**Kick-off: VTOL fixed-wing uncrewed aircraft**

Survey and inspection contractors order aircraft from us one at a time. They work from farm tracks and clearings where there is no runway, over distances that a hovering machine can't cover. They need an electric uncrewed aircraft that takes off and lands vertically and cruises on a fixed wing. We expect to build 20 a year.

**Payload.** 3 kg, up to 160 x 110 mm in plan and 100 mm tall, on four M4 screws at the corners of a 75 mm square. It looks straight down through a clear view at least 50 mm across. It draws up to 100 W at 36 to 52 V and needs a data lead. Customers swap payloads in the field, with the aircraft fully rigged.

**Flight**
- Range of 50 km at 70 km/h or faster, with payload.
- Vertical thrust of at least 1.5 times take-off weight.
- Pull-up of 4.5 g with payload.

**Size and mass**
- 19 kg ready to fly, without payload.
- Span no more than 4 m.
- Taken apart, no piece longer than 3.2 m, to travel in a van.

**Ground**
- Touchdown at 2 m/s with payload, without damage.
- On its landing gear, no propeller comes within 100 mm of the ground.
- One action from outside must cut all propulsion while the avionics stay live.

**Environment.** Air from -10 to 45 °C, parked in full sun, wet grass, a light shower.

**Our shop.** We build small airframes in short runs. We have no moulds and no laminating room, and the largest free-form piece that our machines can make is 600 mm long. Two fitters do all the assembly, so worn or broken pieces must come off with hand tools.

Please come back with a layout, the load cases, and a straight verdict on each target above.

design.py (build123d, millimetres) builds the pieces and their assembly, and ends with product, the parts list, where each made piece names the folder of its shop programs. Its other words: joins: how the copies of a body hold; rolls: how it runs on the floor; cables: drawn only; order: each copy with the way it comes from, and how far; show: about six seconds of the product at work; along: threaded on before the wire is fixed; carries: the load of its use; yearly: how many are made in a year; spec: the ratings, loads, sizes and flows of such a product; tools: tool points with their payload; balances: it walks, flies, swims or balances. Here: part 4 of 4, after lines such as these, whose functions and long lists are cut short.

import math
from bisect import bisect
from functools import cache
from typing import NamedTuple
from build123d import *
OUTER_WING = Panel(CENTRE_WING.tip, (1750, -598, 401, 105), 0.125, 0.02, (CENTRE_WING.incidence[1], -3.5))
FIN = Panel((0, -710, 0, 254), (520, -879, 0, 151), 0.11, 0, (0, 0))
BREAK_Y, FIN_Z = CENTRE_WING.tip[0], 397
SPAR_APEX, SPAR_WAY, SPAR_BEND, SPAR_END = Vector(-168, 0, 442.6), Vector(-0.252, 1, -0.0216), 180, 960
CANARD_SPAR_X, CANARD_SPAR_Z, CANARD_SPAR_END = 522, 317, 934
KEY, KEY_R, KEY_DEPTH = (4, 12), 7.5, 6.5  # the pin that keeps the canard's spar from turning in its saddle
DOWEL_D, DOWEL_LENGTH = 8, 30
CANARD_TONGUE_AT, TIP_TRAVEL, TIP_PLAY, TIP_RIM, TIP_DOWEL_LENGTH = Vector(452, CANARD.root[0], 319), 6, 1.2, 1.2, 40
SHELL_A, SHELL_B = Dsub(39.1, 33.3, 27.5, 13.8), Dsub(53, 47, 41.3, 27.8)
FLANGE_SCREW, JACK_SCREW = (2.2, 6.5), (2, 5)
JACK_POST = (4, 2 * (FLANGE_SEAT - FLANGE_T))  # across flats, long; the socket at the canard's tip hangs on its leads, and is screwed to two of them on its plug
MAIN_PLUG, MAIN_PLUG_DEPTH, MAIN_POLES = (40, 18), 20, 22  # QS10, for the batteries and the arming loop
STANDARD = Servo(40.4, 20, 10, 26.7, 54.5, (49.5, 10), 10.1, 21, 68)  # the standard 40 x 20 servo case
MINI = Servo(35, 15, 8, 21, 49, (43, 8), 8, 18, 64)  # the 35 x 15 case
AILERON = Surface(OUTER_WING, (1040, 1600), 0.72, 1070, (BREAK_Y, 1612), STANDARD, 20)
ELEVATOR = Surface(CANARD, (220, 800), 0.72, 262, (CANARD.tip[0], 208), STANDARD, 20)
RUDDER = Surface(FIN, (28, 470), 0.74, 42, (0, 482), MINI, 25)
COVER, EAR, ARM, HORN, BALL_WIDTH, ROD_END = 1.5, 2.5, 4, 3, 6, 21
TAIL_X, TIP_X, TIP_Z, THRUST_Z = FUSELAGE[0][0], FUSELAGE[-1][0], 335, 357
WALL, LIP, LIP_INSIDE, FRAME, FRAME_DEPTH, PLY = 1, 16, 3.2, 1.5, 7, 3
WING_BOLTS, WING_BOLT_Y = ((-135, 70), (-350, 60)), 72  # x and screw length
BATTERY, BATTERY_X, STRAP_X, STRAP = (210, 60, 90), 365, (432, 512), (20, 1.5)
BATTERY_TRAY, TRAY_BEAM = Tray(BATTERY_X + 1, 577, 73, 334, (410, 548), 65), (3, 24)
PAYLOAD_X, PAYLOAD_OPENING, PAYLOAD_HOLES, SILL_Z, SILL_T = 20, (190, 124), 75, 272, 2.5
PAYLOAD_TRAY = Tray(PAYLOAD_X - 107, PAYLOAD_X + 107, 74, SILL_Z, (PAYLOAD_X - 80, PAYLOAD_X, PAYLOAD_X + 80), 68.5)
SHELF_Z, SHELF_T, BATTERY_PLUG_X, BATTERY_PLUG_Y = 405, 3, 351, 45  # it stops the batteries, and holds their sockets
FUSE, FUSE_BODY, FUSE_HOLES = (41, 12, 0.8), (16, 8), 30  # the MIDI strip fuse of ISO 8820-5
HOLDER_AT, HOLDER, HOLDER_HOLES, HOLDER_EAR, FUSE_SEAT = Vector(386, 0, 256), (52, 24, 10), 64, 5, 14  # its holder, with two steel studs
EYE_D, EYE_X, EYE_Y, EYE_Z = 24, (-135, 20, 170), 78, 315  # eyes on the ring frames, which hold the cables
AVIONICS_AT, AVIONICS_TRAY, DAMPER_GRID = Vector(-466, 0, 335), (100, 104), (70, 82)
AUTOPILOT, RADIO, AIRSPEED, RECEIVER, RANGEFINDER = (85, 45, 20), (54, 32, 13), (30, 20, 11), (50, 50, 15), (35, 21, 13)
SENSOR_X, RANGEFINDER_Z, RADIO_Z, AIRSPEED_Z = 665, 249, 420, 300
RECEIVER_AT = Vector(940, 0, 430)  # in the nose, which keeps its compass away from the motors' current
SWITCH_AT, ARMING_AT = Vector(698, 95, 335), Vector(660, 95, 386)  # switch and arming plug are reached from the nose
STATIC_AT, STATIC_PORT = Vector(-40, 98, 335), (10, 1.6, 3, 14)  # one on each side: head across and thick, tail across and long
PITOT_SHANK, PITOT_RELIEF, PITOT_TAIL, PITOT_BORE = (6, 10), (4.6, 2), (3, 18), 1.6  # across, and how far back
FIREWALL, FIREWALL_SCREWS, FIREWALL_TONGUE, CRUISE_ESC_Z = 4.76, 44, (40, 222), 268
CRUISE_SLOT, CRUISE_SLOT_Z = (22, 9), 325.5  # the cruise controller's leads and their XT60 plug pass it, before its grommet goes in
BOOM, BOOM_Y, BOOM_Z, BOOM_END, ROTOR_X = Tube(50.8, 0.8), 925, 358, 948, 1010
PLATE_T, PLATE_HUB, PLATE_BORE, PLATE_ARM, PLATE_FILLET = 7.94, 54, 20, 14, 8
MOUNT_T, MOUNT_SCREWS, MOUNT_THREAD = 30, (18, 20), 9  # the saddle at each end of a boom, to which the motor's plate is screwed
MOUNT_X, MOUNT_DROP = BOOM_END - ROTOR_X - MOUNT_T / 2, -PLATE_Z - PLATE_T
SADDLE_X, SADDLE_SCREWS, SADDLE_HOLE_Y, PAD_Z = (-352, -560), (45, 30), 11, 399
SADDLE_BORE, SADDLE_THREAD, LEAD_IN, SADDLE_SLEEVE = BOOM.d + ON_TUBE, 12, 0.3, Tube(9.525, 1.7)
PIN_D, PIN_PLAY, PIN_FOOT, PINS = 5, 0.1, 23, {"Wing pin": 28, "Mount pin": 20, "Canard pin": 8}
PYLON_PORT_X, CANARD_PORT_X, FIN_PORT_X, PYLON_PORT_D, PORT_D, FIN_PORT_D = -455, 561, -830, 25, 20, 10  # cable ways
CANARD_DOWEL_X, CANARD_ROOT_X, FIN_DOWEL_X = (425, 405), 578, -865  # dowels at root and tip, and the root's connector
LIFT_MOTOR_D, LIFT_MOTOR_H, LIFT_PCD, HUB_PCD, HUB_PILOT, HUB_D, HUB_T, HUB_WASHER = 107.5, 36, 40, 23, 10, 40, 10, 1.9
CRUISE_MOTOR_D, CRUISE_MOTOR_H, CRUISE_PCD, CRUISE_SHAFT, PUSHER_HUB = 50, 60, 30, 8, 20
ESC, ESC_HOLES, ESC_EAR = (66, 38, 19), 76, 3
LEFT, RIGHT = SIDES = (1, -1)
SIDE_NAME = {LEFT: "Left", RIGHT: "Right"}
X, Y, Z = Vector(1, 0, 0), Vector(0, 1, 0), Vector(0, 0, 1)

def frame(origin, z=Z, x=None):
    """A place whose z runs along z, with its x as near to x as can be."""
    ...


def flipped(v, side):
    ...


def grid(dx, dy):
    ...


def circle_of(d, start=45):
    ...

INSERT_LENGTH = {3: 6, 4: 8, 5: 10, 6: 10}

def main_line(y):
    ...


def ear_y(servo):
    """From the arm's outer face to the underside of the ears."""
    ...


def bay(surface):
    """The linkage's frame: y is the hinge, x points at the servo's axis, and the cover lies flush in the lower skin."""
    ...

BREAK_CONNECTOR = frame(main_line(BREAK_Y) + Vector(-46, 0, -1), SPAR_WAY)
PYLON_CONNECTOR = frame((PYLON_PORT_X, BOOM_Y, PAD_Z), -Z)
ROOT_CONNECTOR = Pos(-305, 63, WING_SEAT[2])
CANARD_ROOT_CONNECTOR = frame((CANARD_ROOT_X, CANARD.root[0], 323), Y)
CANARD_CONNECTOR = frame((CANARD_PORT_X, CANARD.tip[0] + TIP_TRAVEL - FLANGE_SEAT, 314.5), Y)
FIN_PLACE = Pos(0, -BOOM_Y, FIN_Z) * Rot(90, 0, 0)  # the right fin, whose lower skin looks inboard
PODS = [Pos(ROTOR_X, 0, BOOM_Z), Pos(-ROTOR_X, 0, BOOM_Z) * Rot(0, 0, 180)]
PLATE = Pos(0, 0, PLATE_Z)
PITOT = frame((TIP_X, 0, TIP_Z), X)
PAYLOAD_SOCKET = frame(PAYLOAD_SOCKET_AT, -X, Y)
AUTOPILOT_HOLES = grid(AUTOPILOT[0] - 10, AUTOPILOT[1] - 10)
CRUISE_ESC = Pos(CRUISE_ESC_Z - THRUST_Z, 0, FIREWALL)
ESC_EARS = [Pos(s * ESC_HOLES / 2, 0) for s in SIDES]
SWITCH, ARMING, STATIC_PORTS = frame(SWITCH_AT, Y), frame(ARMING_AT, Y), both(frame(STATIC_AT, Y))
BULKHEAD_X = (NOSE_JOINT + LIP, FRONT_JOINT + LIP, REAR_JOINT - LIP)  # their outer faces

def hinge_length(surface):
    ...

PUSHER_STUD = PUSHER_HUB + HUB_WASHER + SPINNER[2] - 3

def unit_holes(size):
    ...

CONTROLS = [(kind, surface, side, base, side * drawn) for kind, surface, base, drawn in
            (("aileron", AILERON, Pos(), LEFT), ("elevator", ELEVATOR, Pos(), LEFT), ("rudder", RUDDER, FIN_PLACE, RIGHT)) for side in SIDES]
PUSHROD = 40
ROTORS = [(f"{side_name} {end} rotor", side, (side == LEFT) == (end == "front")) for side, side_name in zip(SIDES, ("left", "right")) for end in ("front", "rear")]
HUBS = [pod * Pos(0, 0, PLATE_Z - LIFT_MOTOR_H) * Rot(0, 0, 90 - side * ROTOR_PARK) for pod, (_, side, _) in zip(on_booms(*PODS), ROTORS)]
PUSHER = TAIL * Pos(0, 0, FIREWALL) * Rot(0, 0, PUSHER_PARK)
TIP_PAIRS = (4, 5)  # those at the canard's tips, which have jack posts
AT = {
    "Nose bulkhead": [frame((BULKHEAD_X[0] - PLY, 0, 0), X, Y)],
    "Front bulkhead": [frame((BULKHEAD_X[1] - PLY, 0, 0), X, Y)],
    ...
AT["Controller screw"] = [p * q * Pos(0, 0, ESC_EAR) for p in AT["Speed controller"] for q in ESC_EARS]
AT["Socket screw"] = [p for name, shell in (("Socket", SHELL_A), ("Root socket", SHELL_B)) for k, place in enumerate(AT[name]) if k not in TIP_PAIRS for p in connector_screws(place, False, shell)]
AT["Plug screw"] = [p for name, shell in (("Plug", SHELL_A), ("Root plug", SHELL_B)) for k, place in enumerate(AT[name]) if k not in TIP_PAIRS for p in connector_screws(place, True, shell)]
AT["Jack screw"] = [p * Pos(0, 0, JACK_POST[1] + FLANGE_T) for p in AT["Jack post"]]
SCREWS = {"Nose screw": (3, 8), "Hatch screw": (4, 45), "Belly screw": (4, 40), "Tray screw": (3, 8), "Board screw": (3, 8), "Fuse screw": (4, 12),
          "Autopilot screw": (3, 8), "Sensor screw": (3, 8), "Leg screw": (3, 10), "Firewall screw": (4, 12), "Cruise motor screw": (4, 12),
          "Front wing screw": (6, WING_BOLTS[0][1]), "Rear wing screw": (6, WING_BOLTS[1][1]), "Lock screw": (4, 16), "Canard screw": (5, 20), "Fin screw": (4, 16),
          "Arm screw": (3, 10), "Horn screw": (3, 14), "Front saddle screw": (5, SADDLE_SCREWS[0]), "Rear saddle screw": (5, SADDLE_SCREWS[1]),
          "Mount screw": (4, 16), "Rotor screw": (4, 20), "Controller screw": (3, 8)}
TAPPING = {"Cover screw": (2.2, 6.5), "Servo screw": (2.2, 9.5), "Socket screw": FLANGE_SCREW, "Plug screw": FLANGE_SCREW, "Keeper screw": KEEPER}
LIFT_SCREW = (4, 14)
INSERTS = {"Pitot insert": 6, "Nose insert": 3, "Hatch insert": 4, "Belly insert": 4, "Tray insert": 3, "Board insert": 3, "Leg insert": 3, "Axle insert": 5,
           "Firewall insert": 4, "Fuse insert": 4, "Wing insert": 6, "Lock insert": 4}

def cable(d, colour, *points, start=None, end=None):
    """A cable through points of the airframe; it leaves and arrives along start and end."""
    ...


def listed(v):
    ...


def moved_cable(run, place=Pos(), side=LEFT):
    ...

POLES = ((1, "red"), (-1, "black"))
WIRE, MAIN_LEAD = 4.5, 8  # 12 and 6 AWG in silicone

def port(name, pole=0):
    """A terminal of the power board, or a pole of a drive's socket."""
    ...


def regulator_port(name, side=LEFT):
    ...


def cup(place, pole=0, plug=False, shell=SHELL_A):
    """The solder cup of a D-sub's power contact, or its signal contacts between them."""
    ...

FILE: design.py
def servo_tail(surface, base=Pos()):
    """The lead's last points, round the servo's front post into its case."""
    servo = surface.servo
    nose, y = servo.link + servo.axis, ear_y(servo) + servo.down - 4
    return [base * bay(surface) * Pos(*p) for p in ((nose + 9, -24, 2), (nose + 12, y - 7, 1), (nose, y, 0))]


def between_spars(y, aft=60):
    return main_line(y) + Vector(-aft, 0, -1)


def through_eyes(dy, dz, side=LEFT, first=0, last=3):
    """Points from aft, so far from the middle of the cable eyes, and inside the bulkheads before and behind them."""
    row = [(BULKHEAD_X[2], -20), *((x, 0) for x in EYE_X), (BULKHEAD_X[1], -20)]
    return [(x, side * (EYE_Y + inward + dy), EYE_Z + dz) for x, inward in row[first:last + 2]]


def autopilot_port(y, z=10):
    return AVIONICS_AT + Vector(AUTOPILOT[0] / 2, y, PLY + z)


def harness(side):
    """One side's cables. They are laid out on the left; the pods are alike on both sides, not mirrored."""
    fin_side, name = lambda p: flipped(p.position, RIGHT), SIDE_NAME[side].lower()
    socket = lambda end, s: flipped(port(f"{name} {end}", s), side)
    into_pod = lambda pod, y: [(Pos(0, BOOM_Y) * pod * p).position + Y * y for p in (Pos(-120, 0), Pos(-72, 0, -3), Pos(-54, 0, -20), PLATE * Pos(-ESC[0] / 2, 0, PLATE_T + 10))]
    along_wing = lambda aft: [between_spars(y, aft) for y in (WING_BOLT_Y, 200, 500, 785, 885)] + [(PYLON_PORT_X + 62 - aft, BOOM_Y - SADDLE_HOLE_Y, 426)]
    slack = ((564, 580, 318), (548, 638, 317), (586, 702, 317), (547, 766, 316), (582, 830, 315))  # it lets the socket come out of the canard's tip
    along_canard = lambda dx: [(x + dx, y, z) for x, y, z in ((574, 200, 323), (568, 500, 319), *slack)]
    runs, root, pole, root_pole = [], ROOT_CONNECTOR.position.X, SHELL_A.poles / 2, SHELL_B.poles / 2
    for s, colour in POLES:
        beside, front, rear = s * WIRE / 2, socket("front", s), socket("rear", s)
        runs += [cable(WIRE, colour, front, front + Vector(12, beside, 30), (495, 12 + beside, 296), (530, 12 + beside, 290), (572, 12 - beside, 288), (598, 34 - beside, 300),
                       (CANARD_ROOT_X + 8 + pole * s, 66, 320), cup(CANARD_ROOT_CONNECTOR, s), start=Z, end=Y),
                 cable(WIRE, colour, cup(CANARD_ROOT_CONNECTOR, s, True), *along_canard(2 * beside), cup(CANARD_CONNECTOR, s), start=Y, end=Y),
                 cable(WIRE, colour, cup(CANARD_CONNECTOR, s, True), (CANARD_PORT_X + beside, BOOM_Y + 3, 328), (572, BOOM_Y + 2 * beside, 350), (610, BOOM_Y + 2 * beside, BOOM_Z),
                       *into_pod(PODS[0], 2 * beside), start=Y, end=X),
                 cable(WIRE, colour, rear, rear + Vector(-14, beside, 30), (400, 44 + beside, 302), *through_eyes(beside, 7)[::-1],
                       (root + root_pole * s, 62, 356), cup(ROOT_CONNECTOR, s, shell=SHELL_B), start=Z, end=Z),
                 cable(WIRE, colour, cup(ROOT_CONNECTOR, s, True, SHELL_B), (root + 6 + root_pole * s, 53, 430), (-272, 40 - beside, 428),
                       *along_wing(62 - 2 * beside), cup(PYLON_CONNECTOR, s), start=Z, end=-Z),
                 cable(WIRE, colour, cup(PYLON_CONNECTOR, s, True), (PYLON_PORT_X - 14 + pole * s, BOOM_Y + 2 * beside, 362), (-700, BOOM_Y + 9 + beside, 354),
                       (-788, BOOM_Y + 14 + beside, 354), *into_pod(PODS[1], 2 * beside), start=-Z, end=-X)]
    runs += [
        cable(4, "grey", regulator_port("front"), (-292, 44, 296), *through_eyes(-2, -8), (400, 40, 290), (470, 28, 303), (526, 14, 281), (572, 14, 279), (606, 38, 294), (588, 66, 313),
              cup(CANARD_ROOT_CONNECTOR), start=Z, end=Y),
        cable(4, "grey", cup(CANARD_ROOT_CONNECTOR, plug=True), (560, 146, 328), (CANARD_SPAR_X, 162, 334.5), (494, 178, 327), (482, 200, 322), *servo_tail(ELEVATOR), start=Y),
        cable(2.5, "grey", cup(CANARD_ROOT_CONNECTOR, plug=True), *along_canard(0), cup(CANARD_CONNECTOR), start=Y, end=Y),
        cable(2.5, "grey", cup(CANARD_CONNECTOR, plug=True), (CANARD_PORT_X, BOOM_Y - 0.5, 327), (576, BOOM_Y, 350), (610, BOOM_Y, BOOM_Z), *into_pod(PODS[0], 0), start=Y, end=X),
        cable(5, "grey", regulator_port("rear"), (-318, 46, 335), cup(ROOT_CONNECTOR, shell=SHELL_B), start=Z, end=Z),
        cable(4, "grey", cup(ROOT_CONNECTOR, 0, True, SHELL_B), (-303, 52, 429), (-276, 32, 429), *along_wing(62), cup(PYLON_CONNECTOR), start=Z, end=-Z),
        cable(4, "grey", cup(ROOT_CONNECTOR, 0.3, True, SHELL_B), (-297, 52, 427), (-266, 32, 426), *along_wing(50), (-448, BOOM_Y + 11, 423), cup(BREAK_CONNECTOR), start=Z, end=SPAR_WAY),
        cable(4, "grey", cup(BREAK_CONNECTOR, plug=True), (-470, 1020, 419), *servo_tail(AILERON), start=SPAR_WAY),
        cable(2.5, "grey", cup(PYLON_CONNECTOR, plug=True), (PYLON_PORT_X - 14, BOOM_Y, 358), (-700, BOOM_Y + 9, 359), (-788, BOOM_Y + 14, 359), *into_pod(PODS[1], 0), start=-Z, end=-X),
        cable(4, "grey", cup(PYLON_CONNECTOR, plug=True), (PYLON_PORT_X - 12, BOOM_Y - 9, 368), (-700, BOOM_Y - 12, 364), (-795, BOOM_Y - 14, 364), (FIN_PORT_X, BOOM_Y, 380),
              (FIN_PORT_X, BOOM_Y, FIN_Z + 2), *map(fin_side, servo_tail(RUDDER, FIN_PLACE)), start=-Z),
        cable(4, "grey", regulator_port("autopilot supply"), (-378, 26, 325), autopilot_port(16), start=Z, end=-X),
        # The two static hoses meet in a tee at the sensor, which is not drawn
        cable(4, "white", STATIC_PORTS[0] * Pos(0, 0, -STATIC_PORT[3]), (-22, 70, 328), *through_eyes(-8.5, 2, first=2), (366, 82, 340), (410, 87, 345), (560, 87, 345), (640, 60, 322),
              (BULKHEAD_X[0] - PLY - AIRSPEED[2], 2, AIRSPEED_Z + 4), start=-Y, end=X),
    ]
    return [moved_cable(run, side=side) for run in runs]


def main_leads():
    """Each pack's leads to its plug; the link between the outer poles, the pair from the inner ones to the board, and the arming loop with its fuse."""
    pole = lambda side, out, z, dx=0: Vector(BATTERY_PLUG_X + dx, side * (BATTERY_PLUG_Y + out * MAIN_POLES / 2), SHELF_Z + z)
    top, back = BATTERY_TRAY.z + PLY + BATTERY[2] - SHELF_Z, -MAIN_PLUG_DEPTH
    stud = lambda side: HOLDER_AT + Vector(6, side * FUSE_HOLES / 2, FUSE_SEAT + 5)
    to_arming = lambda s: [(480 - 4.2 * s, 52, 304), (484 - 4.2 * s, 78, 332), (492 - 4.2 * s, 69, 360), (524, 69, 382 + 4.2 * s), (580, 69, 382 + 4.2 * s),
                           (ARMING_AT.X - 26 + 11 * s, 48 - 4.2 * s, 382 + 4.2 * s), ARMING * Pos(s * MAIN_POLES / 2, 0, back)]
    runs = [cable(MAIN_LEAD, "red" if side != out else "black", pole(side, out, top, 50), pole(side, out, top + 22, 25), pole(side, out, MAIN_PLUG_DEPTH), start=Z, end=-Z)
            for side in SIDES for out in (1, -1)]
    runs += [cable(MAIN_LEAD, colour, pole(side, -1, back), (356, 14 + 4.2 * side, 335), (392, 21 + 4.2 * side, 299), port(name), start=-Z, end=-Z)
             for (side, colour), name in zip(POLES, ("plus", "minus"))]
    return [*runs, cable(MAIN_LEAD, "black", pole(LEFT, 1, back), (338, 30, 358), (338, -30, 358), pole(RIGHT, 1, back), start=-Z, end=Z),
            cable(MAIN_LEAD, "red", port("arming out"), (442, 48, 294), (412, 42, 283), stud(LEFT), start=Z, end=(-1, -1, 0)),
            cable(MAIN_LEAD, "red", stud(RIGHT), (420, -6, 296), (455, 22, 318), *to_arming(1), start=X, end=Y),
            cable(MAIN_LEAD, "red", port("arming back"), *to_arming(-1), start=Z, end=Y)]


def wiring():
    phases = cable(5, "red", (6, ESC[1] / 2, 18), (22, 30, 14), (28, 28, -1), start=(0.6, 1, 0), end=-Z)
    nose, tail = BULKHEAD_X[0] - PLY, TAIL_X - FIREWALL
    to_cruise = lambda y: [(-388, y, 288), (-432, y, 288), (-560, y, 294), (-690, y, 312), (TAIL_X + 16, y, CRUISE_SLOT_Z), (tail + 2, y, CRUISE_SLOT_Z),
                           (tail - 12, y, CRUISE_SLOT_Z - 9), (tail - 13.5, y, CRUISE_ESC_Z + ESC[0] / 2)]
    past_batteries = lambda z: [(400, 87, z), (560, 87, z)]
    sensor = lambda y: (nose - AIRSPEED[2], y, AIRSPEED_Z - 4)
    return [
        *harness(LEFT), *harness(RIGHT), *main_leads(), *(moved_cable(phases, plate) for plate in AT["Motor plate"]),
        *(cable(WIRE, colour, port("cruise", s), port("cruise", s) + Vector(-14, s * WIRE / 2, 30), (400, -34 + s * WIRE / 2, 296), *through_eyes(s * WIRE / 2, 1.5, RIGHT)[::-1],
                (-335, -22 - s * WIRE / 2, 304), *to_cruise(-2 - s * WIRE / 2), start=Z, end=-Z) for s, colour in POLES),
        cable(2.5, "grey", regulator_port("cruise"), (-366, 26, 290), *to_cruise(4.5), start=Z, end=-Z),
        cable(5, "red", (tail - 8, 13, CRUISE_ESC_Z + ESC[0] / 2), (tail - 5, 11, THRUST_Z - 22.4)),
        cable(5, "black", port("feed"), (470, 54, 294), (400, 56, 298), *through_eyes(0, 1)[::-1], (-290, 30, 300), regulator_port("feed"), start=Z, end=-Z),
        cable(3, "grey", port("amperes"), (452, 60, 286), (400, 60, 292), *through_eyes(4, -7)[::-1], (-300, 50, 290), regulator_port("amperes"), start=Z, end=-Z),
        cable(5, "black", port("payload"), (470, 40, 312), (400, 0, 304), (316, -30, 296), (200, -35, 290), cup(PAYLOAD_SOCKET, 1), start=Z, end=-X),
        cable(3, "grey", autopilot_port(-10, 16), (-350, -30, 350), *through_eyes(8, 0, RIGHT, last=1), (130, -76, 310), (164, -56, 298), cup(PAYLOAD_SOCKET), start=X, end=-X),
        cable(5, "grey", regulator_port("pulses"), (-378, -12, 325), autopilot_port(-4), start=Z, end=-X),
        cable(2, "grey", autopilot_port(10, 16), (-350, 30, 350), *through_eyes(7, 5), *past_batteries(349), (640, 78, 343), (684, 64, 336), SWITCH * Pos(0, 0, -18), start=X, end=Y),
        cable(4, "grey", autopilot_port(4), (-350, 22, 346), *through_eyes(8, -1), *past_batteries(340), (640, 52, 312), sensor(10), start=X, end=X),
        # The leads of radio and receiver and the pitot's hose have slack to come out through the nose
        cable(4, "grey", sensor(-10), (690, -6, 290), (SENSOR_X, 0, RANGEFINDER_Z + RANGEFINDER[2]), start=-X, end=-Z),
        cable(4, "grey", sensor(-4), (696, -14, 318), (708, -14, 368), (nose - 7, -8, RADIO_Z - RADIO[1] / 2), start=-X, end=Z),
        cable(4, "grey", sensor(4), (698, 14, 320), (nose, 20, 350), (800, 44, 330), (860, -20, 390), RECEIVER_AT - Vector(RECEIVER[0] / 2, 0, 8), start=-X, end=X),
        # The hose is pushed onto the pitot's tail outside, and goes in with it through the insert
        cable(4, "white", PITOT * Pos(0, 0, -PITOT_TAIL[1]), (1130, 0, 337), (1030, 0, 335), (930, 45, 300), (830, -40, 380), (748, 0, 348),
              (nose - 6.5, 0, AIRSPEED_Z + AIRSPEED[1] / 2), start=-X, end=-Z),
    ]


# ---------------------------------------------------------------- pieces

def tapped(d, start, end, male=False):
    pitch = {2: 0.4, 3: 0.5, 4: 0.7, 5: 0.8, 6: 1, 8: 1.25}[d]
    return {"male": male, "d": d, "pitch": pitch, "from": listed(start), "to": listed(end)}


def holes_in(places, d, z0, z1):
    return [tapped(d, p.position + Z * z0, p.position + Z * z1) for p in places]


def made(material, finish, *names, **more):
    return {name: {"folder": name.lower().replace(" ", "_"), "material": material, "finish": finish, **more} for name in names}


def pair(*names):
    return [f"{side} {name}" for name in names for side in ("Left", "Right")]


def unit(name, material, finish, grams, threads=()):
    return {"bought": name, "material": material, "finish": finish, "grams": grams, **({"threads": list(threads)} if threads else {})}


def pieces():
    soft, hard, black = "aluminium 6061-T6", "aluminium 7075-T6", "black paint"
    lift = "brushless outrunner motor 10010, 90 KV, 44 V, 2 kW, with Hall sensor"
    cruise = "brushless outrunner motor 4130, 170 KV, 44 V, 2 kW, shaft M8"
    servo = "hobby servo standard 60 g, digital, 180 deg, 2 N m, with aluminium arm"
    mini = "hobby servo mini 35 x 15, digital, steel gears, 1 N m, with aluminium arm"
    rod_end, wheel = "ball link for model pushrods, M3 shank, ball bore 3", "aircraft wheel 64 x 24, bore 6, rubber tyre on nylon hub"
    arming, battery_plug = (f"anti-spark {use} plug and socket QS10, 180 A, 300 A peak" for use in ("arming", "battery"))
    screw_finish = {"Nose screw": "white paint", "Hatch screw": "white paint", "Belly screw": "white paint", "Front wing screw": "white paint", "Rear wing screw": "white paint",
                    "Mount screw": "black paint", "Leg screw": "black paint", "Canard screw": "black paint", "Fin screw": "black paint"}
    return {
        **made("PA12", "white paint", "Centre fuselage", "Front fuselage", "Rear fuselage", "Nose cone", "Hatch", "Belly hatch"),
        **made("PA12", "white paint", *pair("wing root", "wing middle", "wing boom bay", "inner canard", "elevator")),
        **{f"{side} canard cover": made("PA12", "white paint", f"{side} servo cover")[f"{side} servo cover"] for side in ("Left", "Right")},
        **made("PA12", "#d42415 paint", *pair("outer wing", "wing tip", "aileron", "outer canard", "fin", "rudder", "servo cover", "fin cover")),
        **made("PA12", "black paint", "Front pod", "Rear pod", "Wing pylon", "Leg fairing", *pair("canard pylon")),
        **made("plywood", "plywood", "Nose bulkhead", "Front bulkhead", "Rear bulkhead", "Battery tray", "Payload tray", "Avionics tray"),
        **made("foam", "black foam", "Hatch gasket"),
        **made("acrylic", "clear", "Payload pane"),
        **made(soft, "aluminium", "Main spar", "Rear spar", "Longeron", "Spar bush", "Pusher washer", "Front wing sleeve", "Rear wing sleeve", "Front saddle sleeve", "Rear saddle sleeve"),
        **made(hard, "aluminium", "Joiner", "Outer spar", "Fin spar"),
        **made(soft, black, "Boom", "Canard saddle", "Rotor washer", "Motor plate"),
        **made(soft, black, "Wing saddle", threads=holes_in([Pos(0, s * SADDLE_HOLE_Y, PAD_Z - BOOM_Z) for s in SIDES], 5, 0, -SADDLE_THREAD)),
        **made(soft, black, "Motor saddle", threads=holes_in([Pos(0, 0, -MOUNT_DROP) * p for p in grid(*MOUNT_SCREWS)], 4, 0, MOUNT_THREAD)),
        **made(soft, black, "Firewall", threads=holes_in([CRUISE_ESC * p for p in ESC_EARS], 3, 0, -FIREWALL)),
        **made(soft, "aluminium", "Canard spar plug", "Fin spar plug", "Spinner"),
        **made(soft, black, "Pitot", threads=[tapped(PITOT_SHANK[0], Z * -PITOT_RELIEF[1], Z * -PITOT_SHANK[1], male=True)]),
        **made("stainless steel 304", "stainless steel", "Aileron hinge rod", "Elevator hinge rod", "Rudder hinge rod"),
        **made("FR4", "green", "Power board", "Regulator board"),
        "Canard spar": unit("roll-wrapped carbon tube 25 x 22, cut to length", "carbon fibre", "dark grey plastic", 320),
        "Leg tube": unit("pultruded glass-epoxy tube 14 x 8, cut to length", "glass fibre", "black plastic", 74),
        "Lift motor stator": unit(lift, "aluminium", black, 240, holes_in(circle_of(LIFT_PCD), 4, 0, 8)),
        "Lift motor bell": unit(lift, "aluminium", black, 160, holes_in(circle_of(HUB_PCD), 4, LIFT_MOTOR_H, LIFT_MOTOR_H - 9.2)),
        "Cruise motor stator": unit(cruise, "aluminium", "aluminium", 250, holes_in(circle_of(CRUISE_PCD, 0), 4, 0, 8.5)),
        "Cruise motor bell": unit(cruise, "aluminium", "chrome", 160, [tapped(8, Z * (CRUISE_MOTOR_H + PUSHER_STUD), Z * (CRUISE_MOTOR_H + PUSHER_HUB - 2), male=True)]),
        "Clockwise rotor": unit("carbon propeller 32 x 11, clockwise", "carbon fibre", "dark grey plastic", 105),
        "Anticlockwise rotor": unit("carbon propeller 32 x 11, anticlockwise", "carbon fibre", "dark grey plastic", 105),
        "Pusher": unit("beech pusher propeller 18 x 12", "beech", "beech", 75),
        "Speed controller": unit("brushless speed controller 12S, 60 A, 80 A peak, potted, with rotor parking", "aluminium", black, 74),
        "Servo case": unit(servo, "pa6, glass-filled", "black plastic", 58),
        "Servo output": unit(servo, "aluminium", "aluminium", 4, holes_in([Pos(STANDARD.arm, 0)], 3, ear_y(STANDARD), ear_y(STANDARD) - ARM)),
        "Rudder servo case": unit(mini, "aluminium", black, 36),
        "Rudder servo output": unit(mini, "aluminium", "aluminium", 3, holes_in([Pos(MINI.arm, 0)], 3, ear_y(MINI), ear_y(MINI) - ARM)),
        "Rod end": unit(rod_end, "zinc steel", "zinc steel", 4.5, holes_in([Pos()], 3, -ROD_END, 10 - ROD_END)),
        "Rod end ball": unit(rod_end, "bearing steel", "chrome", 1.5),
        "Pushrod": {"bought": f"ROD M3x{PUSHROD}"},
        "Wheel hub": unit(wheel, "nylon", "dark grey plastic", 10),
        "Tyre": unit(wheel, "rubber", "black rubber", 24),
        "Axle": unit("shoulder screw ISO 7379, 6 x 40, M5, grade 12.9, zinc flake coated", "alloy steel", "zinc steel", 12, [tapped(5, (0, 0, 0), (0, 0, -9.5), male=True)]),
        "Battery": unit("lithium battery pack 6S, 22.2 V, 27 Ah, 5 C, 10 C peak, with protection board and thermistor", "lithium cells", "blue plastic", 2250),
        "Battery strap": {**unit("hook-and-loop battery strap 20 x 500", "fabric", "black fabric", 10), "flexible": True},
        "Battery socket": unit(battery_plug, "nylon", "black plastic", 24),
        "Battery plug": unit(battery_plug, "nylon", "black plastic", 24),
        "Fuse": unit("bolt-down strip fuse MIDI, 58 V, 150 A", "copper", "grey plastic", 5),
        "Fuse holder": unit("holder for a MIDI fuse, 58 V, 200 A, two steel studs M5", "PBT, glass-filled", "black plastic", 26,
                            [tapped(5, (s * FUSE_HOLES / 2, 0, FUSE_SEAT + 11), (s * FUSE_HOLES / 2, 0, FUSE_SEAT), male=True) for s in SIDES]),
        "Fuse nut": unit("serrated flange nut DIN 6923 M5", "steel", "zinc steel", 2.1, holes_in([Pos()], 5, 0, 5)),
        "Firewall grommet": {**unit("oval split grommet for a 22 x 9 slot in a plate of 4.8 mm", "rubber", "black rubber", 0.6), "flexible": True},
        "Large grommet": {**unit("edge grommet for a 25 mm hole in a tube's wall of 0.8 mm", "rubber", "black rubber", 0.6), "flexible": True},
        "Grommet": {**unit("edge grommet for a 20 mm hole in a tube's wall of 0.8 mm", "rubber", "black rubber", 0.5), "flexible": True},
        "Small grommet": {**unit("edge grommet for a 10 mm hole in a tube's wall of 0.8 mm", "rubber", "black rubber", 0.3), "flexible": True},
        "Damper": unit("hollow damping ball for flight controllers, 14 x 15, 0.6 N/mm", "silicone", "blue rubber", 1.6),
        "Static port": unit("flush static port with a tail for hose 4 x 2", "aluminium", "dark grey paint", 0.6),
        "Autopilot": unit("autopilot with three inertial units, barometer and compass, 5 V 3 W", "aluminium", "orange paint", 75, holes_in(AUTOPILOT_HOLES, 3, 0, 6.5)),
        "Radio": unit("command and telemetry radio with built-in aerial, 5 V 2 W", "aluminium", "grey paint", 30, holes_in(unit_holes(RADIO), 3, 0, 6.5)),
        "Airspeed sensor": unit("differential pressure airspeed sensor, CAN, 5 V", "ABS", "black plastic", 9, holes_in(unit_holes(AIRSPEED), 3, 0, 6.5)),
        "Satellite receiver": unit("GNSS receiver with compass, CAN, 5 V", "ABS", "black plastic", 33),
        "Rangefinder": unit("lidar rangefinder 12 m, CAN, 5 V", "ABS", "black plastic", 11),
        "Safety switch": unit("lit panel push button 8 mm, momentary, 5 V", "nylon", "dark grey plastic", 2,
                              [{**tapped(8, (0, 0, 0), (0, 0, -12), male=True), "pitch": 0.75}]),
        "Switch nut": {"bought": "ISO4035 M8x0.75"},
        "Arming socket": unit(arming, "nylon", "black plastic", 24),
        "Arming plug": unit(arming, "nylon", "red plastic", 36),
        "Socket": unit("D-sub 7W2 socket connector, 2 x 40 A and 5 signal contacts", "steel", "nickel", 11),
        "Plug": unit("D-sub 7W2 plug connector on float bushes, 2 x 40 A and 5 signal contacts", "steel", "nickel", 10),
        "Root socket": unit("D-sub 17W2 socket connector, 2 x 40 A and 15 signal contacts", "steel", "nickel", 15),
        "Root plug": unit("D-sub 17W2 plug connector on float bushes, 2 x 40 A and 15 signal contacts", "steel", "nickel", 14),
        "Dowel": {"bought": f"ISO2338 {DOWEL_D}x{DOWEL_LENGTH}", "finish": "stainless steel"},
        "Tip dowel": {"bought": f"ISO2338 {DOWEL_D}x{TIP_DOWEL_LENGTH}", "finish": "stainless steel"},
        "Jack post": unit("hexagon standoff 4 x 6, tapped M2, with a thread-forming stud 2.2 x 6.5", "stainless steel", "stainless steel", 0.7,
                          [tapped(JACK_SCREW[0], Z * JACK_POST[1], Z * (JACK_POST[1] - JACK_SCREW[1])),
                           {"male": True, "d": FLANGE_SCREW[0], "pitch": -0.8, "from": [0, 0, 0], "to": [0, 0, -FLANGE_SCREW[1]]}]),
        "Jack screw": {"bought": f"ISO4762 M{JACK_SCREW[0]}x{JACK_SCREW[1]}", "finish": "stainless steel"},
        "Key pin": {"bought": f"ISO2338 {KEY[0]}x{KEY[1]}", "finish": "stainless steel"},
        "Hinge bush": unit("oil-soaked bronze plain bearing, bore 3 E7, 6 across, 6 long", "sintered bronze", "bronze", 0.84),
        "Wing washer": unit("large washer ISO7093 M6, 18 x 1.6", "stainless steel", "white paint", 2.8),
        "Saddle washer": unit("large washer ISO7093 M5, 15 x 1", "stainless steel", "white paint", 1.2),
        "Lift motor screw": {"bought": f"ISO10642 M{LIFT_SCREW[0]}x{LIFT_SCREW[1]}", "finish": "stainless steel"},
        "Lock nut": {"bought": "ISO4032 M3"},
        "Horn nut": {"bought": "ISO10511 M3"},
        **{name: {"bought": f"ISO7380 M{d}x{length}", "finish": screw_finish.get(name, "stainless steel")} for name, (d, length) in SCREWS.items()},
        **{name: {"bought": f"TAPPING {d}x{length}"} for name, (d, length) in TAPPING.items()},
        **{name: {"bought": f"ISO2338 {PIN_D}x{length}", "finish": "stainless steel"} for name, length in PINS.items()},
        **{name: {"bought": f"INSERT M{d}x{INSERT_LENGTH[d]}"} for name, d in INSERTS.items()},
    }


# ---------------------------------------------------------------- bodies, joints and drives

def nth(name, k, count=1):
    """The k-th set of so many copies, counted from 0."""
    return [f"{name}-{k * count + i + 1}" for i in range(count)]


def every(name):
    return nth(name, 0, len(AT[name]))


def saddle_sleeves(k):
    return nth("Front saddle sleeve", k, 2) + nth("Rear saddle sleeve", k, 2)


def axis_of(place):
    return {"at": listed(place.position), "axis": listed(Plane(place).z_dir)}


ROTOR_COPIES = ["Clockwise rotor-1", "Anticlockwise rotor-1", "Anticlockwise rotor-2", "Clockwise rotor-2"]
SERVO_COPIES = [[f"{name} case-{k}", f"{name} output-{k}"] for name, count in (("Servo", 4), ("Rudder servo", 2)) for k in range(1, count + 1)]
COVER_COPIES = [f"{name}-1" for name in pair("servo cover", "canard cover", "fin cover")]
WHEELS = [f"{side} {end} wheel" for end in ("front", "rear") for side in ("left", "right")]


def mechanism():
    bodies, joints, loops, drives = {"airframe": []}, [], [], []

    def hinge(name, parts, place, on="airframe", **more):
        bodies[name] = parts
        joints.append({"name": name, "type": "hinge", "on": on, "moves": name, **axis_of(place), **more})

    for k, (name, _, _) in enumerate(ROTORS):
        hinge(name, [*nth("Lift motor bell", k), ROTOR_COPIES[k], *nth("Rotor washer", k), *nth("Rotor screw", k, 4)], HUBS[k])
        drives.append({"joint": name, "by": nth("Lift motor stator", k) + nth("Lift motor bell", k), "rated": 3, "peak": 4.5, "speed": 18600})
    hinge("pusher", ["Cruise motor bell-1", "Pusher-1", "Pusher washer-1", "Spinner-1"], PUSHER)
    drives.append({"joint": "pusher", "by": ["Cruise motor stator-1", "Cruise motor bell-1"], "rated": 2, "peak": 3, "speed": 42000})
    # Arm and horn are equally long and the pushrod spans their axes' distance, so a surface turns as far as its servo.
    for k, (kind, surface, side, _, hand) in enumerate(CONTROLS):
        name, servo, (case, output) = f"{SIDE_NAME[side].lower()} {kind}", surface.servo, SERVO_COPIES[k]
        pin = lambda x, z: AT["Servo cover"][k] * frame((x, -hand * BALL_WIDTH / 2, z), Y)
        arm_ball, horn_ball = nth("Rod end ball", k, 2)
        hinge(name, [f"{SIDE_NAME[side]} {kind}-1", nth("Hinge bush", k, 2)[1], horn_ball, *nth("Horn screw", k), *nth("Horn nut", k)], pin(0, 0), range=[-surface.travel, surface.travel])
        hinge(f"{name} servo", [output, arm_ball, *nth("Arm screw", k)], pin(servo.link, 0))
        hinge(f"{name} pushrod", nth("Pushrod", k) + nth("Rod end", k, 2) + nth("Lock nut", k, 2), pin(servo.link, -servo.arm), on=f"{name} servo")
        loops.append({"between": [f"{name} pushrod", name], **axis_of(pin(0, -servo.arm))})
        stall = 2 if servo == STANDARD else 1
        drives.append({"joint": name, "by": [case, output], "rated": round(stall / 3, 2), "peak": stall, "speed": 400})
    for k, name in enumerate(WHEELS):
        hinge(name, nth("Wheel hub", k) + nth("Tyre", k), frame(AT["Wheel hub"][k].position, Y))
    return {"bodies": bodies, "joints": joints, "loops": loops, "drives": drives}


def joins():
    # Legs and canard come off: the legs are screwed on, and each half of the canard is locked by its tongue.
    # The canard's spar is bonded in the left half's root collar only, and slides in all other ribs.
    glued = [("Centre fuselage-1", c) for c in ("Front fuselage-1", "Rear fuselage-1", "Front bulkhead-1", "Rear bulkhead-1", *every("Static port"))]
    glued += [("Front fuselage-1", c) for c in ("Nose bulkhead-1", "Rangefinder-1", "Dowel-3", "Dowel-4", "Hatch gasket-1", "Arming socket-1", *every("Battery socket"))]
    glued += [("Front bulkhead-1", c) for c in every("Longeron")] + [("Canard spar-1", "Left inner canard-1")]
    glued += [("Nose cone-1", "Satellite receiver-1"), ("Belly hatch-1", "Payload pane-1"), ("Left wing root-1", "Right wing root-1")]
    for a, b in (("Leg tube", "Leg fairing"), ("Wing pin", "Wing saddle"), ("Mount pin", "Motor saddle"), ("Canard pin", "Canard saddle"), ("Key pin", "Canard spar plug")):
        glued += zip(every(a), every(b))
    for k, (kind, _, side, _, _) in enumerate(CONTROLS):
        panel = {"aileron": "outer wing", "elevator": "inner canard", "rudder": "fin"}[kind]
        glued += zip(nth("Hinge bush", k, 2), (f"{SIDE_NAME[side]} {name}-1" for name in (panel, kind)))
    for k, side in enumerate(SIDES):
        own, n = lambda name: f"{SIDE_NAME[side]} {name}-1", lambda name, first=0: f"{name}-{first + k + 1}"
        centre = [own("wing root"), own("wing middle"), own("wing boom bay")]
        glued += [*zip(centre, centre[1:]), *((c, spar) for c in centre for spar in ("Main spar-1", n("Rear spar")))]
        glued += [(centre[0], c) for c in (n("Front wing sleeve"), n("Rear wing sleeve"), *nth("Wing washer", k, 2))]
        glued += [(centre[2], c) for c in saddle_sleeves(k) + nth("Saddle washer", k, 4)]
        glued += [(own("outer wing"), c) for c in (own("wing tip"), n("Joiner"), n("Dowel"))]
        glued += [(n("Outer spar"), own("wing tip")), (n("Outer spar"), n("Spar bush")), (n("Spar bush"), n("Joiner"))]
        glued += [("Canard spar-1", n("Canard spar plug")), (own("outer canard"), own("inner canard")), (own("outer canard"), n("Tip dowel"))]
        glued += [(own("fin"), c) for c in (n("Fin spar"), n("Dowel", 4))] + [(n("Fin spar"), n("Fin spar plug"))]
        glued += [(n("Boom"), c) for c in (*nth("Wing saddle", k, 2), *nth("Motor saddle", k, 2), n("Canard saddle"), n("Wing pylon"), own("canard pylon"), n("Front pod"), n("Rear pod"))]
    front, centre, rear = ["Front fuselage-1"], ["Centre fuselage-1"], ["Rear fuselage-1"]
    hosts = {"Pitot insert": ["Nose cone-1"], "Nose insert": front * 4, "Hatch insert": front * 2, "Fuse insert": front * 2, "Belly insert": centre * 2,
             "Tray insert": front * 4 + centre * 6, "Wing insert": (centre + rear) * 2, "Board insert": front * 4 + rear * 4, "Leg insert": front * 4 + rear * 4,
             "Firewall insert": rear * 4, "Axle insert": every("Leg fairing"), "Lock insert": [f"{name}-1" for name in pair("outer wing", "inner canard")]}
    return ([[a, b, "glue"] for a, b in glued] + [[a, b, "press"] for name in hosts for a, b in zip(every(name), hosts[name])]
            + [[strap, c, "tie"] for strap in every("Battery strap") for c in (*every("Battery"), "Battery tray-1")])


# ---------------------------------------------------------------- order of assembly

def put(parts, way=None, travel=30):
    step = {"put": [parts] if isinstance(parts, str) else parts}
    return {**step, "from": listed(Vector(way).normalized()), "travel": travel} if way is not None else step


def axial(copy, sign=1):
    name, _, number = copy.rpartition("-")
    return Plane(AT[name][int(number) - 1]).z_dir * sign


def along(parts, travel=20, sign=1):
    """Steps that bring each copy in along its own axis; those that come the same way share a step."""
    ways = {}
    for copy in parts:
        ways.setdefault(tuple(round(c, 3) + 0.0 for c in axial(copy, sign)), []).append(copy)
    return [put(group, axial(group[0], sign), travel) for group in ways.values()]


def group(name, steps, way, travel):
    return [{"group": name, "steps": steps}, put(f"@{name}", way, travel)]


def connector_steps(name, k, travel=30):
    """The k-th socket or plug of that name, counted from 0, and its two screws."""
    kind = name.split()[-1].capitalize()
    number = k + (len(AT[kind]) if name != kind else 0)
    screws = nth(f"{kind} screw", number - sum(tip < number for tip in TIP_PAIRS), 2)
    return [*along(nth(name, k), travel, -1 if kind == "Plug" else 1), *along(screws, travel)]


def control_steps(k):
    """Hinge the surface, close the bay with the servo on its cover, and link the two."""
    kind, surface, side, _, hand = CONTROLS[k]
    name, bay_plane, (near, far), (near_ball, far_ball) = f"{SIDE_NAME[side]} {kind}", Plane(AT["Servo cover"][k]), nth("Rod end", k, 2), nth("Rod end ball", k, 2)
    panel_bush, own_bush = nth("Hinge bush", k, 2)
    return [*along([panel_bush], 10), *group(name.lower(), [put(f"{name}-1"), *along([own_bush], 10)], -X, 100),
            *along(nth(f"{kind.capitalize()} hinge rod", k % 2), hinge_length(surface) + 50), *along(nth("Keeper screw", k)),
            *group(f"{name} servo", [put(COVER_COPIES[k]), put(SERVO_COPIES[k], bay_plane.z_dir, 45), *along(nth("Servo screw", k, 4))], -bay_plane.z_dir, 40),
            *along(nth("Cover screw", k, 4)),
            *group(f"{name} pushrod", [put(nth("Pushrod", k)), *along(nth("Lock nut", k, 2), 15, -1), put([near, near_ball], axial(near), 15), put([far, far_ball], axial(far), 15)], -bay_plane.z_dir, 30),
            *along(nth("Arm screw", k) + nth("Horn screw", k)), *along(nth("Horn nut", k))]

def fuselage_steps():
    legs = []
    for k in range(4):
        tube, fairing = nth("Leg tube", k) + nth("Leg fairing", k)
        legs += [*along(nth("Leg insert", k, 2)), *group(f"leg {k + 1}", [put(fairing), *along([tube], 340), *along(nth("Axle insert", k))], axial(tube, -1), 80), *along(nth("Leg screw", k, 2))]
        legs += [put(nth("Wheel hub", k) + nth("Tyre", k), axial(f"Axle-{k + 1}"), 30), *along(nth("Axle", k), 55)]
    nose_bulkhead = [put("Nose bulkhead-1"), *along(["Radio-1", "Airspeed sensor-1"]), *along(every("Sensor screw"))]
    front = [put("Front fuselage-1"), *along(every("Nose insert")), *along(["Safety switch-1", "Arming socket-1"], 30), {"put": ["Switch nut-1"], "path": [[0, -60, 0], [100, 0, 0]]},
             {"put": ["Rangefinder-1"], "path": [[0, 0, 60], [150, 0, 0]]}, *group("nose bulkhead", nose_bulkhead, X, 30), *connector_steps("Socket", 6), *connector_steps("Socket", 7),
             *along([*every("Hatch insert"), *every("Fuse insert"), *every("Battery socket"), *nth("Tray insert", 0, 4), *nth("Board insert", 0, 4)], 200),
             put("Fuse holder-1", Z, 200), *along(every("Fuse screw"), 200), put("Fuse-1", Z, 180), *along(every("Fuse nut"), 180),
             put("Power board-1", Z, 190), *along(nth("Board screw", 0, 4), 190), put("Battery tray-1", Z, 150), *along(nth("Tray screw", 0, 4), 150), put("Hatch gasket-1", Z, 50)]
    avionics = [put("Avionics tray-1"), put("Autopilot-1", Z), *along(every("Autopilot screw"))]
    cruise = [put("Firewall-1"), put("Firewall grommet-1", -X, 10), put(["Cruise motor stator-1", "Cruise motor bell-1"], -X), *along(every("Cruise motor screw")),
              *along(["Speed controller-5"]), *along(nth("Controller screw", 4, 2))]
    rear = [put("Rear fuselage-1"), *along(["Wing insert-2", "Wing insert-4"], 30), *along(nth("Board insert", 1, 4), 160), *along(every("Firewall insert")),
            *connector_steps("Root socket", 0), *connector_steps("Root socket", 1), put("Regulator board-1", Z, 170), *along(nth("Board screw", 1, 4), 170), *along(every("Damper"), 110),
            *group("avionics", avionics, Z, 90), *group("cruise drive", cruise, -X, 30), *along(every("Firewall screw"), 90)]
    return [put("Centre fuselage-1"), *along(["Wing insert-1", "Wing insert-3"]), *along(every("Tray insert")[4:] + every("Belly insert"), 50), *along(every("Static port")),
            *connector_steps("Socket", 8, 420), put("Front bulkhead-1", X), put("Rear bulkhead-1", -X),
            *group("front fuselage", front, X, 40), *group("rear fuselage", rear, -X, 40), *along(every("Longeron"), 1020), *legs]


def boom_steps(k, side):
    n = lambda name, first=0: f"{name}-{first + k + 1}"
    steps = [put(n("Boom")), put(f"Wing saddle-{2 * k + 1}", -X, 620), put(f"Wing saddle-{2 * k + 2}", -X, 420), *along(nth("Wing pin", k, 2), 30),
             put(n("Canard saddle"), X, 460), put(n("Canard pin"), -Z, 45), *along([n("Large grommet"), n("Grommet")], 10),
             put(n("Wing pylon"), Z, 50), *connector_steps("Plug", 2 + k), put(f"{SIDE_NAME[side]} canard pylon-1", -Z, 60),
             *along(nth("Plug", TIP_PAIRS[k]), 30, -1), *along(nth("Jack post", k, 2), 30)]
    for m, (pod, out, travel) in enumerate(((n("Front pod"), X, 190), (n("Rear pod"), -X, 310)), 2 * k):
        saddle = {"put": nth("Motor saddle", m), "path": [listed(out * -MOUNT_X), [0, 0, -90]]}
        drive = [put(nth("Motor plate", m)), put(nth("Lift motor stator", m) + nth("Lift motor bell", m), -Z), *along(nth("Lift motor screw", m, 4)),
                 *along(nth("Speed controller", m)), *along(nth("Controller screw", m, 2), 30)]
        steps += [*group(f"pod {m + 1}", [put(pod), saddle], out, travel), *along(nth("Mount pin", m), 30), *group(f"lift drive {m + 1}", drive, -Z, 50), *along(nth("Mount screw", m, 4))]
    # The canard's socket is drawn out on its leads and screwed on last, with an angled key, as the boom is brought up to the spar's end
    return steps + along([n("Small grommet")], 25) + along(nth("Socket", TIP_PAIRS[k]), 30, -1) + along(nth("Jack screw", k, 2))


def order():
    """A trestle bears the tail of each boom until the wing is on."""
    steps = fuselage_steps() + along(["Dowel-3", "Dowel-4"])
    canard_spar = group("canard spar", [put("Canard spar-1"), *along(every("Canard spar plug"), 30), *along(every("Key pin"))], -Y, 900)
    wing, modules = [put("Main spar-1")], []
    for k, side in enumerate(SIDES):
        own, n = lambda name: f"{SIDE_NAME[side]} {name}-1", lambda name, first=0: f"{name}-{first + k + 1}"
        out, spar, label = Y * side, flipped(SPAR_WAY, side), SIDE_NAME[side].lower()
        canard = [put(own("inner canard")), put(own("outer canard"), out), put(n("Tip dowel"), out), *along([n("Lock insert", 2)]), *connector_steps("Plug", 6 + k),
                  *control_steps(2 + k), *(canard_spar if side == LEFT else [])]
        steps += [*group(f"{label} canard", canard, out, 1100), *along([n("Lock screw", 2)], 60), *group(f"{label} boom", boom_steps(k, side), out, 60), *along([n("Canard screw")], 30)]
        wing += [put(own("wing root"), spar, 1040), put(n("Rear spar"), spar, 400), put(own("wing middle"), spar, 720), put(own("wing boom bay"), spar, 400),
                 *connector_steps("Socket", k), *connector_steps("Socket", 2 + k), *connector_steps("Root plug", k),
                 *along([n("Front wing sleeve"), n("Rear wing sleeve"), *saddle_sleeves(k)], 80), *along(nth("Wing washer", k, 2) + nth("Saddle washer", k, 4), 30)]
        joiner = [put(n("Joiner")), put(n("Spar bush"), spar, 40), put(n("Outer spar"), spar, 40)]
        outer = [put(own("outer wing")), *along([n("Lock insert")]), *group(f"{label} joiner", joiner, -spar, 640), put(own("wing tip"), spar, 320),
                 put(n("Dowel"), -spar), *connector_steps("Plug", k), *control_steps(k)]
        fin = [put(own("fin")), *along([n("Fin spar"), n("Dowel", 4)], 400, -1), *along([n("Fin spar plug")], 30), *control_steps(4 + k)]
        modules += [*group(f"{label} outer wing", outer, spar, 180), *along([n("Lock screw")], 30), *group(f"{label} fin", fin, axial(n("Fin spar")), 90), *along([n("Fin screw")])]
    steps += [*group("centre wing", wing, Z, 90), *along([c for name in ("Front wing screw", "Rear wing screw", "Front saddle screw", "Rear saddle screw") for c in every(name)], 80), *modules]
    steps += [put(ROTOR_COPIES, -Z), *along(every("Rotor washer")), *along(every("Rotor screw"), 30), put("Pusher-1", -X, 45), *along(["Pusher washer-1"]), *along(["Spinner-1"])]
    nose = [put("Nose cone-1"), {"put": ["Satellite receiver-1"], "path": [[0, 0, -60], [-260, 0, 0]]}, *along(["Pitot insert-1"]), put("Pitot-1", X)]
    steps += [*group("nose", nose, X, 50), *along(every("Nose screw"))]
    steps += [put("Payload tray-1", -Z, 50), *along(every("Tray screw")[4:], 50), *group("belly hatch", [put("Belly hatch-1"), put("Payload pane-1", Z, 40)], -Z, 50), *along(every("Belly screw"), 45)]
    steps += [*(put(c, Z, 140) for c in every("Battery")), {"put": every("Battery strap"), "in_place": "wound"}, put(nth("Battery plug", 0, 2), Z, 80)]
    return steps + [put("Hatch-1", Z), *along(every("Hatch screw"), 45), *along(["Arming plug-1"])]


def controls(aileron=0, elevator=0, rudder=0):
    return {"left aileron": aileron, "right aileron": -aileron, "left elevator": elevator, "right elevator": elevator, "left rudder": rudder, "right rudder": -rudder}


def spun(turns):
    return {name: (-360 if clockwise else 360) * turns for name, _, clockwise in ROTORS}


product = {
    "name": "Canard VTOL fixed-wing uncrewed aircraft",
    "yearly": 20,
    "pieces": pieces(),
    **mechanism(),
    "joins": joins(),
    "balances": True,
    "rolls": {"along": [1, 0, 0], "wheels": [[name, f"Tyre-{k + 1}"] for k, name in enumerate(WHEELS)]},
    "tools": [{"on": "Payload tray-1", "at": [PAYLOAD_X, 0, PAYLOAD_TRAY.z + 50], "payload_kg": 3}],
    "carries": [{"on": ["Payload tray-1"], "newtons": 30}],
    # Rails, all from the two 6S packs in series (44.4 V, 27 Ah, 135 A, 270 A peak), over 6 AWG leads, 180 A plugs and the power board's shunt:
    #   feed of the regulator board, 44 V, 3 A, and payload, 44 V, 3 A, each behind a fuse of its own, taken off ahead of the motors' fuse
    #   servos, 6.8 V: four regulators of 5 A, one a harness, each behind its own fuse; an elevator takes 2.5 A at most, aileron and rudder 4 A
    #   avionics, 5 V, 1.5 A: two regulators, each behind its own fuse, on the autopilot's two supply inputs; either carries it alone
    # Front lift motors: controllers 1 and 3, 38 A at most, 40 A fuses; 12 AWG pair and throttle lead through the canard, its two connectors and the boom.
    # Rear lift motors: controllers 2 and 4, 38 A at most, 40 A fuses; the same through the root's connector, the wing, the pylon's connector and the boom.
    # Cruise motor: controller 5, 45 A at most, 50 A fuse; the same through the firewall's slot. Each motor's phases and Hall lead come from its controller.
    # Servos: three cores and three contacts each, from the regulator board; the rudders' run in the rear harnesses as far as the pylons.
    # Autopilot: six servo and five throttle pulses on one cable to the regulator board, amperes and volts on its supply cables, a data lead to the payload's socket.
    # The safety switch is its input. Its nose cable carries the radio's serial pair, and a CAN line, terminated at both ends, past the airspeed sensor to the receiver;
    # the rangefinder hangs on it by a stub of 0.1 m.
    # The plugs at boards, controllers and servos, the ring lugs at power board and fuse, and the cable ties are not drawn
    "cables": wiring(),
    "order": order(),
    "show": [{"move": {"roll": 200}, "seconds": 0.7}, {"move": controls(20, 20, 25), "seconds": 0.5}, {"move": controls(-20, -20, -25), "seconds": 0.7}, {"move": controls(), "seconds": 0.4},
             {"move": spun(4), "seconds": 1.6, "steady": True},
             {"move": {**spun(7), "pusher": 1440, **controls(elevator=-8)}, "seconds": 1.4, "steady": True},
             {"move": {"pusher": 3240, **controls(14, 5, 12)}, "seconds": 1.2, "steady": True}],
    "spec": {"size": [None, 2 * OUTER_WING.tip[0], FIN_Z + FIN.tip[0]], "grams": 19000, "volts": 44.4,
             # A lift rotor's full thrust, and the shares of an outer wing and of the payload in a 4.5 g pull-up
             "loads": [{"on": "Motor plate-1", "newtons": 105, "way": [0, 0, 1]}, {"on": "Motor plate-2", "newtons": 105, "way": [0, 0, 1]},
                       {"on": "Left outer wing-1", "newtons": 95, "way": [0, 0, 1]}, {"on": "Payload tray-1", "newtons": 132, "way": [0, 0, -1]}]},
}
